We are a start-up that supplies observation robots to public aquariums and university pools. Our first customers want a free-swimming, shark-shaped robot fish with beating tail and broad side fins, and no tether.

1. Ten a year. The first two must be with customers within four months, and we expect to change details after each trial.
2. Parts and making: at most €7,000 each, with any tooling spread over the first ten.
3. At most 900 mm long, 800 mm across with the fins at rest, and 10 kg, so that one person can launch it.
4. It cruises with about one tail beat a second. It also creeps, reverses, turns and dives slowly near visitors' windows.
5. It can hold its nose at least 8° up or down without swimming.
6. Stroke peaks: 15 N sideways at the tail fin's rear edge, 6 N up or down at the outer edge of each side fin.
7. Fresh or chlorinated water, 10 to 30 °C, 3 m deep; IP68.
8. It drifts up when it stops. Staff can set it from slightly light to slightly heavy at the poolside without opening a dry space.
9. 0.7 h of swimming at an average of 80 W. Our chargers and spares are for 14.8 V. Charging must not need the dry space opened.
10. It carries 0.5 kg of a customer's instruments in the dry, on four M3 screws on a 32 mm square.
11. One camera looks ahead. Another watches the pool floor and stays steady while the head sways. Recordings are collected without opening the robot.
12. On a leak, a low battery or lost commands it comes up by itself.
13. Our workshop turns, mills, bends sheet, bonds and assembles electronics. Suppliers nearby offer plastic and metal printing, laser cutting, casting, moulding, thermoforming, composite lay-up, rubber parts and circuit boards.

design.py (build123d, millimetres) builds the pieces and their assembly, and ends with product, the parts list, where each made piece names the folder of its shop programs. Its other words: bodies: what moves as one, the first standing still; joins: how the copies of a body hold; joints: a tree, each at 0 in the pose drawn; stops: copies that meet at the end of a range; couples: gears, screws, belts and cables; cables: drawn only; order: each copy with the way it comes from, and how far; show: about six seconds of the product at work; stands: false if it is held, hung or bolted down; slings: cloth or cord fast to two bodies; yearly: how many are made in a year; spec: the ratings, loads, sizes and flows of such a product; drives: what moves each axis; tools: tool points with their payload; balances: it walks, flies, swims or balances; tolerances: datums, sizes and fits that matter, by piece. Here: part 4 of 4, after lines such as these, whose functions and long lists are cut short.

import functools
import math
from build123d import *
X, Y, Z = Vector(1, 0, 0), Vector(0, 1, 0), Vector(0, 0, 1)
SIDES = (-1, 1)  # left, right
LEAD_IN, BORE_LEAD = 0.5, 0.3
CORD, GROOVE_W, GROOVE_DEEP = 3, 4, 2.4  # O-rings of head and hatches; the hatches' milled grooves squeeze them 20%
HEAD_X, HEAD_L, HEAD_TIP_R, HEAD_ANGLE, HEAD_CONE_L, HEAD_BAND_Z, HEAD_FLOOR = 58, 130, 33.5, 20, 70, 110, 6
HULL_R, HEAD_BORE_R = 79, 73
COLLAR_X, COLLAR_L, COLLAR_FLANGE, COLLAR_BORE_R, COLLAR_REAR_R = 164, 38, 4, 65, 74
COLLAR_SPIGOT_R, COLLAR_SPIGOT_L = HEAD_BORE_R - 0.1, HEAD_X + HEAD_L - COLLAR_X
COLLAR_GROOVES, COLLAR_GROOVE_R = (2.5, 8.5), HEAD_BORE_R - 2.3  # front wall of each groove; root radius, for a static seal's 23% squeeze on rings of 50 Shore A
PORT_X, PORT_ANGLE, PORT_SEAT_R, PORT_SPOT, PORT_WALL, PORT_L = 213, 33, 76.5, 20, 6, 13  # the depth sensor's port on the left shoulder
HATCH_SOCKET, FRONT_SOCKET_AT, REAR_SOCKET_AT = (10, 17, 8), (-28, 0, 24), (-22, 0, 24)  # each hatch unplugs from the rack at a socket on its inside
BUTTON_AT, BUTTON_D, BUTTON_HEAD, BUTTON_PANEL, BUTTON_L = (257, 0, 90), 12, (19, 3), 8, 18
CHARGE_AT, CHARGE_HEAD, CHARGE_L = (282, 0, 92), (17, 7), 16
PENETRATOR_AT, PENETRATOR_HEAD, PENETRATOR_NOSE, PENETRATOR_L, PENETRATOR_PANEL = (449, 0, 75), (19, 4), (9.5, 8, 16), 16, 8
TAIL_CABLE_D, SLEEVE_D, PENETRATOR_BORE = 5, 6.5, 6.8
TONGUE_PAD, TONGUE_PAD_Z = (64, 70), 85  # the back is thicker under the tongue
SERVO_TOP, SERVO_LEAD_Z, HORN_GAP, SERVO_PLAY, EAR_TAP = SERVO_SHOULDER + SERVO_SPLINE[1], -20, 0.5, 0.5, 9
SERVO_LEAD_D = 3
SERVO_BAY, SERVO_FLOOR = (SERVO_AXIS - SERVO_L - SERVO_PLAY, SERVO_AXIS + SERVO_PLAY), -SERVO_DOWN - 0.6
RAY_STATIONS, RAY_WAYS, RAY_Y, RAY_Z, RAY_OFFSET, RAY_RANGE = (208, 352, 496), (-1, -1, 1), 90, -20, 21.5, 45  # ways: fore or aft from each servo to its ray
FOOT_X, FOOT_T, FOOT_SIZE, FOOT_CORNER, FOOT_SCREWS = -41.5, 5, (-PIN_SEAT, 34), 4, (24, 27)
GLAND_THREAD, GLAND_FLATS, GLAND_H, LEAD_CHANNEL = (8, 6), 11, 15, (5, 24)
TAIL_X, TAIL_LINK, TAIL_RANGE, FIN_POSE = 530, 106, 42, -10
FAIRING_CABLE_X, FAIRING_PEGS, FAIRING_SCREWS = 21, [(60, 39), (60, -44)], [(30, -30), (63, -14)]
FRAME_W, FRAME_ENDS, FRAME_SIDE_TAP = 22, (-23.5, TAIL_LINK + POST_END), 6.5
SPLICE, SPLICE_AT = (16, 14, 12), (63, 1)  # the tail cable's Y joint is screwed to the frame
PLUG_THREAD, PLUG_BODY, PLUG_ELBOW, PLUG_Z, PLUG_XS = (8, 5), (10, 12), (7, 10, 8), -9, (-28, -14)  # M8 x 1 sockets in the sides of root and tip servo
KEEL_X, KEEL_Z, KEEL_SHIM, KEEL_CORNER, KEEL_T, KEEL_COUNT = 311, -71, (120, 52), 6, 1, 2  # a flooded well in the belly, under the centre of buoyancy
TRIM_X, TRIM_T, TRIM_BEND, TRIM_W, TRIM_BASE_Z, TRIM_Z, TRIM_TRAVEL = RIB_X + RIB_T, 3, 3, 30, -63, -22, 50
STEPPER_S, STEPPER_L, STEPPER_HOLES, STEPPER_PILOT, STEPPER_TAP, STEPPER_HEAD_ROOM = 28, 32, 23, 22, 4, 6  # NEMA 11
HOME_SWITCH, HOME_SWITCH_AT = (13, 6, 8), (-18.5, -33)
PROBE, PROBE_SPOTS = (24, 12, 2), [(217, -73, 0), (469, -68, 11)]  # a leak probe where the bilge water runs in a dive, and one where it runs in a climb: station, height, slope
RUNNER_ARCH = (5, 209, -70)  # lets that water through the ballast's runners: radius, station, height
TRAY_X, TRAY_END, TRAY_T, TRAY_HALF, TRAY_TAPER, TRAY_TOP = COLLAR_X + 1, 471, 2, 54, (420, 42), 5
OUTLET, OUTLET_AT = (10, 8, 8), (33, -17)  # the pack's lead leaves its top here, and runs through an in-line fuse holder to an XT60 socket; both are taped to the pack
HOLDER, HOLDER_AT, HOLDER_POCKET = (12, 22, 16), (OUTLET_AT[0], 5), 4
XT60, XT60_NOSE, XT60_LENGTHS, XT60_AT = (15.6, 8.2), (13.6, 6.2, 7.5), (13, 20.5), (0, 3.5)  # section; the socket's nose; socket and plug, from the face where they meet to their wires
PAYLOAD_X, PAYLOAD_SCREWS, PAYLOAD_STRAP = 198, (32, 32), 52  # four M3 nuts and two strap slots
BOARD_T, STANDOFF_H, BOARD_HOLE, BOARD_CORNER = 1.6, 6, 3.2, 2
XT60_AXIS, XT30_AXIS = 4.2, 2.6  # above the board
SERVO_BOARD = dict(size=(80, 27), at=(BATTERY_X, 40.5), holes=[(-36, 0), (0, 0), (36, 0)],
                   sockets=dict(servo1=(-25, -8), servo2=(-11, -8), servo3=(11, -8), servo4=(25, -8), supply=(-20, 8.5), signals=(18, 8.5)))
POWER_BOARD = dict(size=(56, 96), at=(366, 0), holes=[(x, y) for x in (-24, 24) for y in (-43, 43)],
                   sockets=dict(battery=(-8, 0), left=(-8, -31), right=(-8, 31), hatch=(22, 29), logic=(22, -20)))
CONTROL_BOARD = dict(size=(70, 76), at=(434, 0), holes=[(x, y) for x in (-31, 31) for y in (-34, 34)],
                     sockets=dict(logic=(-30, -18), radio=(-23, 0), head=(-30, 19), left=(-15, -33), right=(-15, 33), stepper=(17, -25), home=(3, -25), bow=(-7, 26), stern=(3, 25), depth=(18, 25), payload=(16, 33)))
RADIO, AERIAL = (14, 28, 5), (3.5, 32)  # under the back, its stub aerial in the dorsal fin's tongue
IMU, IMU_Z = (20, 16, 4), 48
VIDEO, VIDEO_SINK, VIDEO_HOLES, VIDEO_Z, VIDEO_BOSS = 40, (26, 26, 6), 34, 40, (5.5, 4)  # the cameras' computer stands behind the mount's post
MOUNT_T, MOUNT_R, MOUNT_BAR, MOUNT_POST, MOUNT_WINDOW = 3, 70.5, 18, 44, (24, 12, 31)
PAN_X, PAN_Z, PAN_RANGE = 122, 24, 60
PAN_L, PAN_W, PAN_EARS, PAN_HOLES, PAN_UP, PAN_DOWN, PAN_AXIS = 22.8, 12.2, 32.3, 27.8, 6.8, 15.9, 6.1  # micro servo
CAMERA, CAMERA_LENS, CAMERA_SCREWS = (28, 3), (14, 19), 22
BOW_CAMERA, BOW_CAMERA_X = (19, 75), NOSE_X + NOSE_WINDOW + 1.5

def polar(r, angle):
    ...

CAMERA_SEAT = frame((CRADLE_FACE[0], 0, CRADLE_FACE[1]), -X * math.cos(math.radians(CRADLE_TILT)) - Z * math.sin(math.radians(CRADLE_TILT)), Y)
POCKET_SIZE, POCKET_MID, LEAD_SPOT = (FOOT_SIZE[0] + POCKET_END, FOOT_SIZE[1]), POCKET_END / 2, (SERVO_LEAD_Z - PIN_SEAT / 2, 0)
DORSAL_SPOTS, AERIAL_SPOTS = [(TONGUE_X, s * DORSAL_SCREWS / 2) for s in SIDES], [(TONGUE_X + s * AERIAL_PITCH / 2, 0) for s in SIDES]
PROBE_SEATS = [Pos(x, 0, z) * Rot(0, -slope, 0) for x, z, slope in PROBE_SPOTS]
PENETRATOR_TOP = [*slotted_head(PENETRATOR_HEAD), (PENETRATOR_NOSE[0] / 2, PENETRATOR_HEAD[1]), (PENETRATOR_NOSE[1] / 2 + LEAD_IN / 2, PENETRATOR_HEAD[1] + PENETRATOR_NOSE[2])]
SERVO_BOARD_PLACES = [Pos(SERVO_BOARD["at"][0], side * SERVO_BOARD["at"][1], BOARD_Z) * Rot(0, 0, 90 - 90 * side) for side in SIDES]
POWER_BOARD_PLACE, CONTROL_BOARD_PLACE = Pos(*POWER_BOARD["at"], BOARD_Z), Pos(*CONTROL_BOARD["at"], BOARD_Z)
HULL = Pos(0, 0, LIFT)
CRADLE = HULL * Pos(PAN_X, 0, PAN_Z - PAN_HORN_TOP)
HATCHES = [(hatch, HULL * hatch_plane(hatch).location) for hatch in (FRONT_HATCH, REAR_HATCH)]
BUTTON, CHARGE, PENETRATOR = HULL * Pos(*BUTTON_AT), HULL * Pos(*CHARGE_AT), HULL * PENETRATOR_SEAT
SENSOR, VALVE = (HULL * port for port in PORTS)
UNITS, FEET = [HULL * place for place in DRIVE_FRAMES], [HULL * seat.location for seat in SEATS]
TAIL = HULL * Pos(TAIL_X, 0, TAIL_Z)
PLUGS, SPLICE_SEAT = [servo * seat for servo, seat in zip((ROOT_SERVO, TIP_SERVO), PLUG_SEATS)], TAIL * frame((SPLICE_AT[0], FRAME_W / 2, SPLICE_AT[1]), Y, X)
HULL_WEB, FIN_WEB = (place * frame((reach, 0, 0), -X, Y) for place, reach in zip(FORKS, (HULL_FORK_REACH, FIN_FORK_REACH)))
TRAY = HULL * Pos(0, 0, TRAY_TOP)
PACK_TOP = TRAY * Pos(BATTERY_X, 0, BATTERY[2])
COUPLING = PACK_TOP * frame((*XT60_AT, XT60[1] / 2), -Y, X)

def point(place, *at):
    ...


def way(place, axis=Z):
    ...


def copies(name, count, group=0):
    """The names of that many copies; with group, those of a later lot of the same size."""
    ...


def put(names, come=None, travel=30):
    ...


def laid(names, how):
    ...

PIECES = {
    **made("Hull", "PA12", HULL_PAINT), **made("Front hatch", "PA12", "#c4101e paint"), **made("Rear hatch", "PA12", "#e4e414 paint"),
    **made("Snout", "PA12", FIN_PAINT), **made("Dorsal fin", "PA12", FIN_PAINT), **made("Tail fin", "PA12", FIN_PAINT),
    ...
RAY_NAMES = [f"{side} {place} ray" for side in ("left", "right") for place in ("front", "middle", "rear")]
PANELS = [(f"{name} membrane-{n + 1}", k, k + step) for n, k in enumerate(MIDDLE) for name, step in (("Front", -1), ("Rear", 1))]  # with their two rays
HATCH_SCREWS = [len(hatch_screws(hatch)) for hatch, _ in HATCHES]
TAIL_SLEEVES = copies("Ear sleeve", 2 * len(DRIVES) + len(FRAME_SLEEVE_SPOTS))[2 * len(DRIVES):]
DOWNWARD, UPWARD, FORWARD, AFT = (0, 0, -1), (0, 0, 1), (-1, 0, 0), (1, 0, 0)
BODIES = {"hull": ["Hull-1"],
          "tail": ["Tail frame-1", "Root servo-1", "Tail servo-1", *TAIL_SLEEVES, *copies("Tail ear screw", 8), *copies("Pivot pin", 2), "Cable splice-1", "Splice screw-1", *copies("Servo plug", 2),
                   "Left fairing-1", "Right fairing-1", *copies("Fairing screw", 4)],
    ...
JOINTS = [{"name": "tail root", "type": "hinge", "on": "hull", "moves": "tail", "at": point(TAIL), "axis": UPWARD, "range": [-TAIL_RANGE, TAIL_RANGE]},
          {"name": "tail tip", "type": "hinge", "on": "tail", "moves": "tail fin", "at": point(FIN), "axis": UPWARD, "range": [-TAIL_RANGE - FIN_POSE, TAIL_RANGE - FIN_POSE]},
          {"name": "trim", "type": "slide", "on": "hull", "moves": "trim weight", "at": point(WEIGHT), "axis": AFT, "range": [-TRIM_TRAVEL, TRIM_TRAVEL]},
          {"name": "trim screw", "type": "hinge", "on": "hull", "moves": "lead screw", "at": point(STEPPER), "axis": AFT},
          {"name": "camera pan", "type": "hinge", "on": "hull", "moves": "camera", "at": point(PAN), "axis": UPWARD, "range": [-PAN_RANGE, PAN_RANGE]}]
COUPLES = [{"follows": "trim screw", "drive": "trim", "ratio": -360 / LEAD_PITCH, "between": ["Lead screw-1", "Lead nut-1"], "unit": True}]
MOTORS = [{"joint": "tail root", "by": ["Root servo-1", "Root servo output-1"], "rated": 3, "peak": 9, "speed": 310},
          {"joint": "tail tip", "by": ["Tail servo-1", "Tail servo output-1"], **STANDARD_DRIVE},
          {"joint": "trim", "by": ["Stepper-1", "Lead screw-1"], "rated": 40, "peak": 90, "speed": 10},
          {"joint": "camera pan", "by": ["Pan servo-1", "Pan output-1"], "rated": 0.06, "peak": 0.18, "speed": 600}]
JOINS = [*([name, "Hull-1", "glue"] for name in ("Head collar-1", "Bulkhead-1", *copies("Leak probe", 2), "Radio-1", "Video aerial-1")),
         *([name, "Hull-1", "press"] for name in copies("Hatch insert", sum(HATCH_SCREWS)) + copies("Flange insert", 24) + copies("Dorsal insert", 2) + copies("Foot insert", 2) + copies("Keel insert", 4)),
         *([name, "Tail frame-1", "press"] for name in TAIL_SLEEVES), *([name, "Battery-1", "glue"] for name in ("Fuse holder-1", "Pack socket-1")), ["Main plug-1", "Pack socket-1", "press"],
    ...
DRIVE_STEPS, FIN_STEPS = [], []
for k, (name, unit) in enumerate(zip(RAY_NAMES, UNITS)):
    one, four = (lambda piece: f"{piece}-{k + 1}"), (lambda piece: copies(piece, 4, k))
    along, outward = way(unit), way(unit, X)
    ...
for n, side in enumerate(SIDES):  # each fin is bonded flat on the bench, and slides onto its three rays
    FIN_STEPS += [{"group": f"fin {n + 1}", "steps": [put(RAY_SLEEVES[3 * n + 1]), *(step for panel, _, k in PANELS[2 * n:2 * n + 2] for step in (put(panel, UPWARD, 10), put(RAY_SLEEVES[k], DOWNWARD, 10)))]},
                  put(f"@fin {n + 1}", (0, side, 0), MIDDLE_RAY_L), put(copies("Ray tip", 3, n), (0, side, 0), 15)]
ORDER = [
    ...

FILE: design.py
    {"group": "fin", "steps": [put("Tail fin-1"), put(copies("Fin insert", 2), way(FIN_WEB)), put("Fin fork-1", way(FIN_WEB)), put(copies("Fin screw", 2), way(FIN_WEB)), put("Idler bush-2", UPWARD, 10)]},
    {"group": "tail", "steps": [
        put("Tail frame-1"), put(TAIL_SLEEVES, UPWARD, 10), put(["Root servo-1", "Root servo output-1"], UPWARD, 40), put(["Tail servo-1", "Tail servo output-1"], UPWARD, 40), put(copies("Tail ear screw", 8), UPWARD),
        put(["Root horn-1", "Tail horn-1"], UPWARD)]},
    {"put": ["@tail"], "from": AFT, "travel": 40}, put("Pivot pin-1", DOWNWARD), put([*copies("Horn screw", 4), "Horn centre screw-1"], UPWARD),
    put("@fin", AFT, 40), put("Pivot pin-2", DOWNWARD), put([*copies("Horn screw", 4, 1), "Horn centre screw-2"], UPWARD),
    {"group": "front hatch", "steps": [
        put("Front hatch-1"), put(["Port ring-1", "Button ring-1"], UPWARD), put(["Power button-1", "Charge socket-1"], UPWARD), put(["Button nut-1", "Port nut-1", "Hatch socket-1"], DOWNWARD, 40),
        laid("Front hatch ring-1", "opened")]},
    {"group": "rear hatch", "steps": [
        put("Rear hatch-1"), put("Port ring-2", way(PENETRATOR)), put("Penetrator-1", way(PENETRATOR)), put(["Port nut-2", "Hatch socket-2"], way(PENETRATOR, -Z), 40), laid("Potting-1", "poured"),
        laid("Rear hatch ring-1", "opened")]},
    put("Dorsal fin-1", UPWARD, 50), put(copies("Dorsal screw", 2), UPWARD), put("@front hatch", UPWARD, 60), put("@rear hatch", way(PENETRATOR), 60),
    put(copies("Hatch screw", HATCH_SCREWS[0]), UPWARD, 50), put(copies("Hatch screw", sum(HATCH_SCREWS))[HATCH_SCREWS[0]:], way(PENETRATOR), 50),
    put(["Cable splice-1", *copies("Servo plug", 2)], (0, 1, 0)), put("Splice screw-1", (0, 1, 0)),
    put("Left fairing-1", (0, -1, 0), 50), put("Right fairing-1", (0, 1, 0), 50), put(copies("Fairing screw", 2), (0, -1, 0), 40), put(copies("Fairing screw", 2, 1), (0, 1, 0), 40),
    *FIN_STEPS, *(put(name, DOWNWARD, 15) for name in copies("Keel shim", KEEL_COUNT)), put(copies("Keel screw", 4), DOWNWARD)]


def curve(*points):
    """Places and directions of a cable that bows through these points."""
    points = [Vector(*p) for p in points]
    legs = [(b - a).normalized() for a, b in zip(points, points[1:])]
    return list(zip(points, [legs[0], *((a + b).normalized() for a, b in zip(legs, legs[1:])), legs[-1]]))


def bent(d, *corners):
    """Those of one that runs from corner to corner, with a bend at each."""
    corners = [Vector(*p) for p in corners]
    legs = [(b - a).normalized() for a, b in zip(corners, corners[1:])]
    bends = [(p + leg * (end * CABLE_BEND * d * math.tan(math.radians(a.get_angle(b) / 2))), leg) for p, a, b in zip(corners[1:], legs, legs[1:]) for end, leg in ((-1, a), (1, b))]
    return [(corners[0], legs[0]), *bends, (corners[-1], legs[-1])]


def cable(d, colour, places, bodies=("hull",)):
    """Places lie in the hull's frame; bodies names those that carry the first of them, the last all the rest."""
    return {"d": d, "finish": f"{colour} rubber", "through": [[bodies[min(k, len(bodies) - 1)], point(HULL, *p), [round(v, 3) for v in w]] for k, (p, w) in enumerate(places)]}


def lead(d, colour, *corners, body="hull"):
    return cable(d, colour, bent(d, *corners), [body])


def socket(board, place, name):
    return (place * Pos(*board["sockets"][name], BOARD_T)).position


def plugged(at, level):
    """The last corners of a lead that comes down into a socket from that height."""
    return [Vector(at.X, at.Y, level), at]


def spot_in(place):
    return lambda *at: (HULL.inverse() * place * Pos(*at)).position


power = lambda name: socket(POWER_BOARD, POWER_BOARD_PLACE, name)
control = lambda name: socket(CONTROL_BOARD, CONTROL_BOARD_PLACE, name)
in_front, in_rear, in_tail, in_penetrator, in_sensor = map(spot_in, (HATCHES[0][1], HATCHES[1][1], TAIL, PENETRATOR, SENSOR))
in_camera, in_root_plug, in_tip_plug, in_coupling = map(spot_in, (CRADLE * CAMERA_SEAT, *PLUGS, COUPLING))
in_bow_probe, in_stern_probe = (spot_in(HULL * seat) for seat in PROBE_SEATS)
on_pack = lambda x, y: spot_in(PACK_TOP)(x, y, XT60[1] / 2)
by_video = lambda side, reach, z: Vector(COLLAR_X + VIDEO_BOSS[1] + 3, side * (VIDEO / 2 + reach), z)
CABLE_BEND, HARNESS, SIDE_RUN, UNDER_LEDGE = 3.5, (COLLAR_X + 4, 30, 28), TRAY_HALF + 4, 39  # bend radius in diameters; where the head's leads meet; runs beside and over the rack
NOSE_TOP, SPLICE_Y, PACK_TURN = PENETRATOR_TOP[-1][1], (FRAME_W + SPLICE[2]) / 2, 31
MAIN_IN = power("battery") + Z * XT60_AXIS
LOOP = [in_penetrator(0, 0, NOSE_TOP + LEAD_IN), in_penetrator(0, 0, NOSE_TOP + 8), (464, 0, 119), (487, 0, 134), (510, 0, 137), (536, 0, 126), (550, 0, 101), (552, 0, 71)]
INTO_TAIL = [in_tail(*p) for p in ((FAIRING_CABLE_X, 0, 58), (FAIRING_CABLE_X, 0, 29), (SPLICE_AT[0], SPLICE_Y, 29), (SPLICE_AT[0], SPLICE_Y, SPLICE_AT[1] + SPLICE[1] / 2))]
(FRONT_U, _, FRONT_H), (REAR_U, _, REAR_H), MOUTH = (Vector(*FRONT_SOCKET_AT) - Z * HATCH_SOCKET[2] / 2), (Vector(*REAR_SOCKET_AT) - Z * HATCH_SOCKET[2] / 2), HATCH_SOCKET[1] / 2
CABLES = [
    cable(SLEEVE_D, "#a82430", curve(*LOOP[:4])),
    cable(TAIL_CABLE_D, "black", curve(in_penetrator(0, 0, -PENETRATOR_L), *LOOP) + bent(TAIL_CABLE_D, *INTO_TAIL), ["hull"] * 6 + ["tail"]),
    lead(SERVO_LEAD_D, "black", *(in_tail(SPLICE_AT[0] - SPLICE[0] / 2 - reach, SPLICE_Y + 1, 0) for reach in (0, 4)), *(in_root_plug(PLUG_ELBOW[1] + reach, 0, PLUG_ELBOW[2]) for reach in (4, 0)), body="tail"),
    lead(SERVO_LEAD_D, "black", in_tail(SPLICE_AT[0] + SPLICE[0] / 2, SPLICE_Y + 1, 0), in_tip_plug(PLUG_ELBOW[1], 0, PLUG_ELBOW[2]), body="tail"),
    lead(3, "black", in_penetrator(0, 0, -PENETRATOR_L), in_penetrator(0, 0, -PENETRATOR_L - 13), in_rear(-4, -23, 0), in_rear(REAR_U, -22, REAR_H), in_rear(REAR_U, -MOUTH, REAR_H)),
    lead(2, "white", Vector(*BUTTON_AT) - Z * BUTTON_L, (BUTTON_AT[0], 0, 63), (BUTTON_AT[0], -22, 63), in_front(FRONT_U + 2, -22, FRONT_H), in_front(FRONT_U + 2, -MOUTH, FRONT_H)),
    lead(2, "red", Vector(*CHARGE_AT) - Z * CHARGE_L, (CHARGE_AT[0], 0, 65), (272, -27, 65), in_front(FRONT_U - 2, -27, FRONT_H - 1), in_front(FRONT_U - 2, -MOUTH, FRONT_H)),
    # Each hatch's lead lies in a loop under it, so that the hatch lifts 100 mm before it is unplugged
    lead(3, "white", in_front(FRONT_U, MOUTH, FRONT_H), in_front(FRONT_U, 28, FRONT_H - 2), (286, 29, 69), (286, 7, 66), (229, 6, 60), (229, 28, 62), (229, 28, UNDER_LEDGE),
         *plugged(power("hatch"), UNDER_LEDGE)),
    # The pack's twin lead lies on its top; the rack's main lead goes down beside it, and runs straight for the length of its plug into the power board
    lead(4, "red", on_pack(OUTLET_AT[0], OUTLET_AT[1] + OUTLET[1] / 2), on_pack(HOLDER_AT[0], HOLDER_AT[1] - HOLDER[1] / 2)),
    lead(4, "red", on_pack(HOLDER_AT[0], HOLDER_AT[1] + HOLDER[1] / 2), on_pack(HOLDER_AT[0], PACK_TURN), on_pack(XT60_AT[0], PACK_TURN), in_coupling(0, 0, -XT60_LENGTHS[0])),
    lead(4, "red", in_coupling(0, 0, XT60_LENGTHS[1]), on_pack(XT60_AT[0], -PACK_TURN - 2), (314, -28, 35), (314, 0, MAIN_IN.Z), MAIN_IN),
    lead(2.2, "yellow", *plugged(power("logic"), 34)[::-1], *plugged(control("logic"), 34)),
    lead(2.5, "grey", (AERIAL_SPOTS[0][0], 10, TONGUE_PAD_Z - RADIO[2]), (AERIAL_SPOTS[0][0], 10, 49), (385, 0, 47), *plugged(control("radio"), 44)),
    lead(1.5, "black", by_video(1, 0, 54), by_video(1, 7, 54), (198, 25, 34), (310, 25, 33.5), (326, 4, 33.5), (345, 0, 38), (*AERIAL_SPOTS[1], 60), (*AERIAL_SPOTS[1], TONGUE_PAD_Z)),
    lead(4, "grey", HARNESS, (220, 26, 28), (312, 26, 28), (335, 19, 35), *plugged(control("head"), 35)),
    lead(2, "green", in_sensor(0, 0, -PORT_L), in_sensor(0, 0, -PORT_L - 10), (232, -54, 28), (395, -54, 28), (425, -10, 34), *plugged(control("depth"), 31)),
    lead(2.5, "red", by_video(1, 0, 38), by_video(1, 10, 38), HARNESS),
    lead(2, "white", (BOW_CAMERA_X + BOW_CAMERA[1], 0, 0), (92, 0, 0), (98, -20, 14), (150, -30, 23), by_video(-1, 10, 30), by_video(-1, 0, 30)),
    lead(2, "white", (COLLAR_X - MOUNT_T - 2, IMU[0] / 2, IMU_Z), (COLLAR_X - MOUNT_T - 2, 29, IMU_Z), (COLLAR_X - 8, 30, 28), HARNESS),
    lead(2.5, "orange", (PAN_X - PAN_AXIS, 0, PAN_Z + PAN_DOWN - 4), (PAN_X - PAN_AXIS - 10, 0, 36), (PAN_X - PAN_AXIS - 10, 20, 34), (150, 29, 31), HARNESS),
    cable(2, "white", curve(*(in_camera(CAMERA[0] / 2 + reach, -11, CAMERA[1] / 2) for reach in (0, 8)), (129, 35, -5), (142, 41, 8), (153, 42, 25), (163, 38, 40), by_video(1, 7, 44), by_video(1, 0, 44)),
          ["camera", "camera", "hull"]),
    lead(2.5, "blue", (TRIM_X - 12, -STEPPER_S / 2, TRIM_Z), (TRIM_X - 12, -SIDE_RUN, TRIM_Z), (TRIM_X - 12, -SIDE_RUN, 17), (428, -SIDE_RUN, 17), (448, -48, 27), *plugged(control("stepper"), 29)),
    lead(2, "white", (TRIM_X + TRIM_T + 8, HOME_SWITCH_AT[0] - HOME_SWITCH[1] / 2, HOME_SWITCH_AT[1]), (TRIM_X + TRIM_T + 8, -44, HOME_SWITCH_AT[1]), (324, -SIDE_RUN, -16), (324, -SIDE_RUN, 12),
         (420, -SIDE_RUN, 12), (435, -48, 27), *plugged(control("home"), 28)),
    # The probes' leads climb the right wall before and between the drives' pockets
    lead(2, "yellow", in_bow_probe(-8, PROBE[1] / 2, 1), in_bow_probe(-8, 13, 2), *((RUNNER_ARCH[1], *polar(71, angle)) for angle in (-68, -50, -30, -10)), (RUNNER_ARCH[1], 71, 14),
         (400, 70, 14), (420, 55, 20), *plugged(control("bow"), 29)),
    lead(2, "yellow", in_stern_probe(-8, PROBE[1] / 2, 1), in_stern_probe(-8, 14, 2), (446, 32, -58), (424, 50, -46), (424, SIDE_RUN, -20), (424, SIDE_RUN, 12), (437, 48, 27), *plugged(control("stern"), 28))]
for n, (side, name, place) in enumerate(zip(SIDES, ("left", "right"), SERVO_BOARD_PLACES)):
    front, tail, middle, rear = sorted((socket(SERVO_BOARD, place, f"servo{k}") for k in (1, 2, 3, 4)), key=lambda p: p.X)
    supply, signals, level = socket(SERVO_BOARD, place, "supply"), socket(SERVO_BOARD, place, "signals"), REAR_H + 1.5 * side
    feed = power(name) + Z * XT30_AXIS
    CABLES += [
        lead(3.5, "red", feed, (328, feed.Y, feed.Z), (308, side * 42, 28), *([(supply.X + 22, side * 42, 28)] if side > 0 else []), *plugged(supply, 28)),
        lead(2.5, "grey", *plugged(signals, 33)[::-1], (330, side * 50, 34), (380, side * 44, 35), *plugged(control(name), 35)),
        lead(2.5, "black", in_rear(REAR_U, MOUTH, level), in_rear(REAR_U, 22, level), in_rear(26, 22, level - 14), in_rear(26, -20, level - 16), in_rear(-18, -16, level - 32),
             (385, side * 10, 43), (345, side * 38, 41), (320, side * 43, 33), (tail.X + 17, side * 43, 33), *plugged(tail, 43))]
    for k, (plug, rise, drop, run) in enumerate(((front, 280, 0, 60), (middle, 349, 0, 63), (rear, 338, -8, 67))):  # from each gland under the tray, round its edge and over the board
        outlet, mouth = (spot_in(FEET[3 * n + k])(*LEAD_SPOT, h) for h in (SERVO_BAY[0] - FOOT_X + SERVO_PLAY, -GLAND_H - 11.5))
        CABLES.append(lead(SERVO_LEAD_D, "black", outlet, mouth, (rise, mouth.Y, RAY_Z + 2 * drop), (rise, side * (run + drop / 2), RAY_Z + drop), (rise, side * run, 32), (plug.X, side * run, 32), *plugged(plug, 46)))


def stroke(phase):
    """One moment of the swimming stroke: a wave runs aft through each fin and through the tail."""
    wave = lambda size, lag: round(size * math.sin(math.radians(phase - lag)))
    return {**{name: wave(32, 40 * (k % 3)) for k, name in enumerate(RAY_NAMES)}, "tail root": wave(25, 0), "tail tip": wave(30, 70) - FIN_POSE, "camera pan": wave(-20, 0)}


product = {
    "name": "Biomimetic shark robot fish",
    "yearly": 10,
    "pieces": PIECES,
    "bodies": BODIES,
    "joins": JOINS,
    "joints": JOINTS,
    "stops": [{"joint": "trim", "at": side * TRIM_TRAVEL, "between": ["Trim weight-1", "Trim frame-1"]} for side in SIDES],
    "couples": COUPLES,
    "slings": [[panel, RAY_NAMES[a], RAY_NAMES[b]] for panel, a, b in PANELS],
    "drives": MOTORS,
    "tools": [{"on": "Tray-1", "at": point(TRAY, PAYLOAD_X, 0, 0), "payload_kg": 0.5}],  # in exchange for a bow plate and five shims
    # Rails: the pack gives 14.8 V through its in-line 30 A fuse and the main lead to the main switch on the power board, which the button works. It is charged at 16.8 V, 2 A
    # through the socket on the front hatch, a diode that keeps the socket's pins dead, and a resettable fuse.
    # 14.8 V, 15 A through the servo cut-off to each servo board: three ray servos and one tail servo, each behind a resettable fuse of its own. The root servo hangs on the left board.
    # A standard servo takes 1 A rated and 3.1 A stalled, the root servo 1.8 A and 5.5 A: 27 A if all stall. All eight lie in the water, which takes their heat.
    # A jammed servo switches itself off after 8 s; behind that its fuse, which holds 1.5 A and trips at 3 (the root servo's 2.6 and 5.2), opens on a lasting stall and lets a stroke's peak pass.
    # 14.8 V, 1.3 A through a resettable fuse and the logic cable to the control board: its stepper driver (0.67 A a coil), 5 V, 2 A for video unit, both cameras, pan servo, radio and home switch,
    # and 3.3 V, 0.2 A for controller, both leak probes, depth sensor and inertial unit. One signal cable to each servo board carries four pulses.
    # The depth sensor's plug has five poles, so that it doesn't go into the four-pole 5 V sockets of radio and payload.
    # Both cameras hang on the video unit's USB ports. It records under water, and sends live pictures and recordings by Wi-Fi whenever the dorsal fin is in the air; no seal is opened for them.
    # The ray servos' leads are crimped to keyed 10 A plugs. The tail cable has three cores for each tail servo; it comes with its Y joint and both sealed plugs moulded on.
    # The controller keeps neighbouring rays within 45 degrees of each other, where the membrane stretches 16%.
    # On a leak, on low voltage or after two seconds without commands it runs the trim weight aft and swims up. It drops the cut-off only once the depth sensor reads the surface;
    # after a leak it calls by radio, and keeps itself up until it is told to stop. The button cuts everything. No axis has a brake.
    "cables": CABLES,
    "tolerances": {"Clear head": {"features": [{"at": [HEAD_BORE_R, 0, HEAD_BAND_Z], "size": "H8"}]},  # the head's seal: bore, groove roots and spigot
                   "Head collar": {"features": [*({"at": [COLLAR_GROOVE_R, 0, z + GROOVE_W / 2], "size": "h8"} for z in COLLAR_GROOVES),
                                                {"at": [COLLAR_SPIGOT_R, 0, (sum(COLLAR_GROOVES) + GROOVE_W) / 2], "size": "h8"}]}},
    "order": ORDER,
    "show": [{"move": {**stroke(90 * k), "trim": (-30, 30)[k > 4]}, "seconds": 0.75} for k in range(1, 9)],
    "balances": True,  # it swims: with its cables it weighs 8.28 kg and displaces 8.37 litres; it floats level, and the trim weight pitches it 11 degrees each way
    "stands": False,
    "spec": {"grams": 7300, "volts": 14.8, "watts": 80, "ip": 68, "run_hours": 0.7,
             "loads": [{"on": "Tail fin-1", "newtons": 15, "way": [0, 1, 0]}, {"on": "Middle ray-1", "newtons": 6, "way": DOWNWARD}]},
}
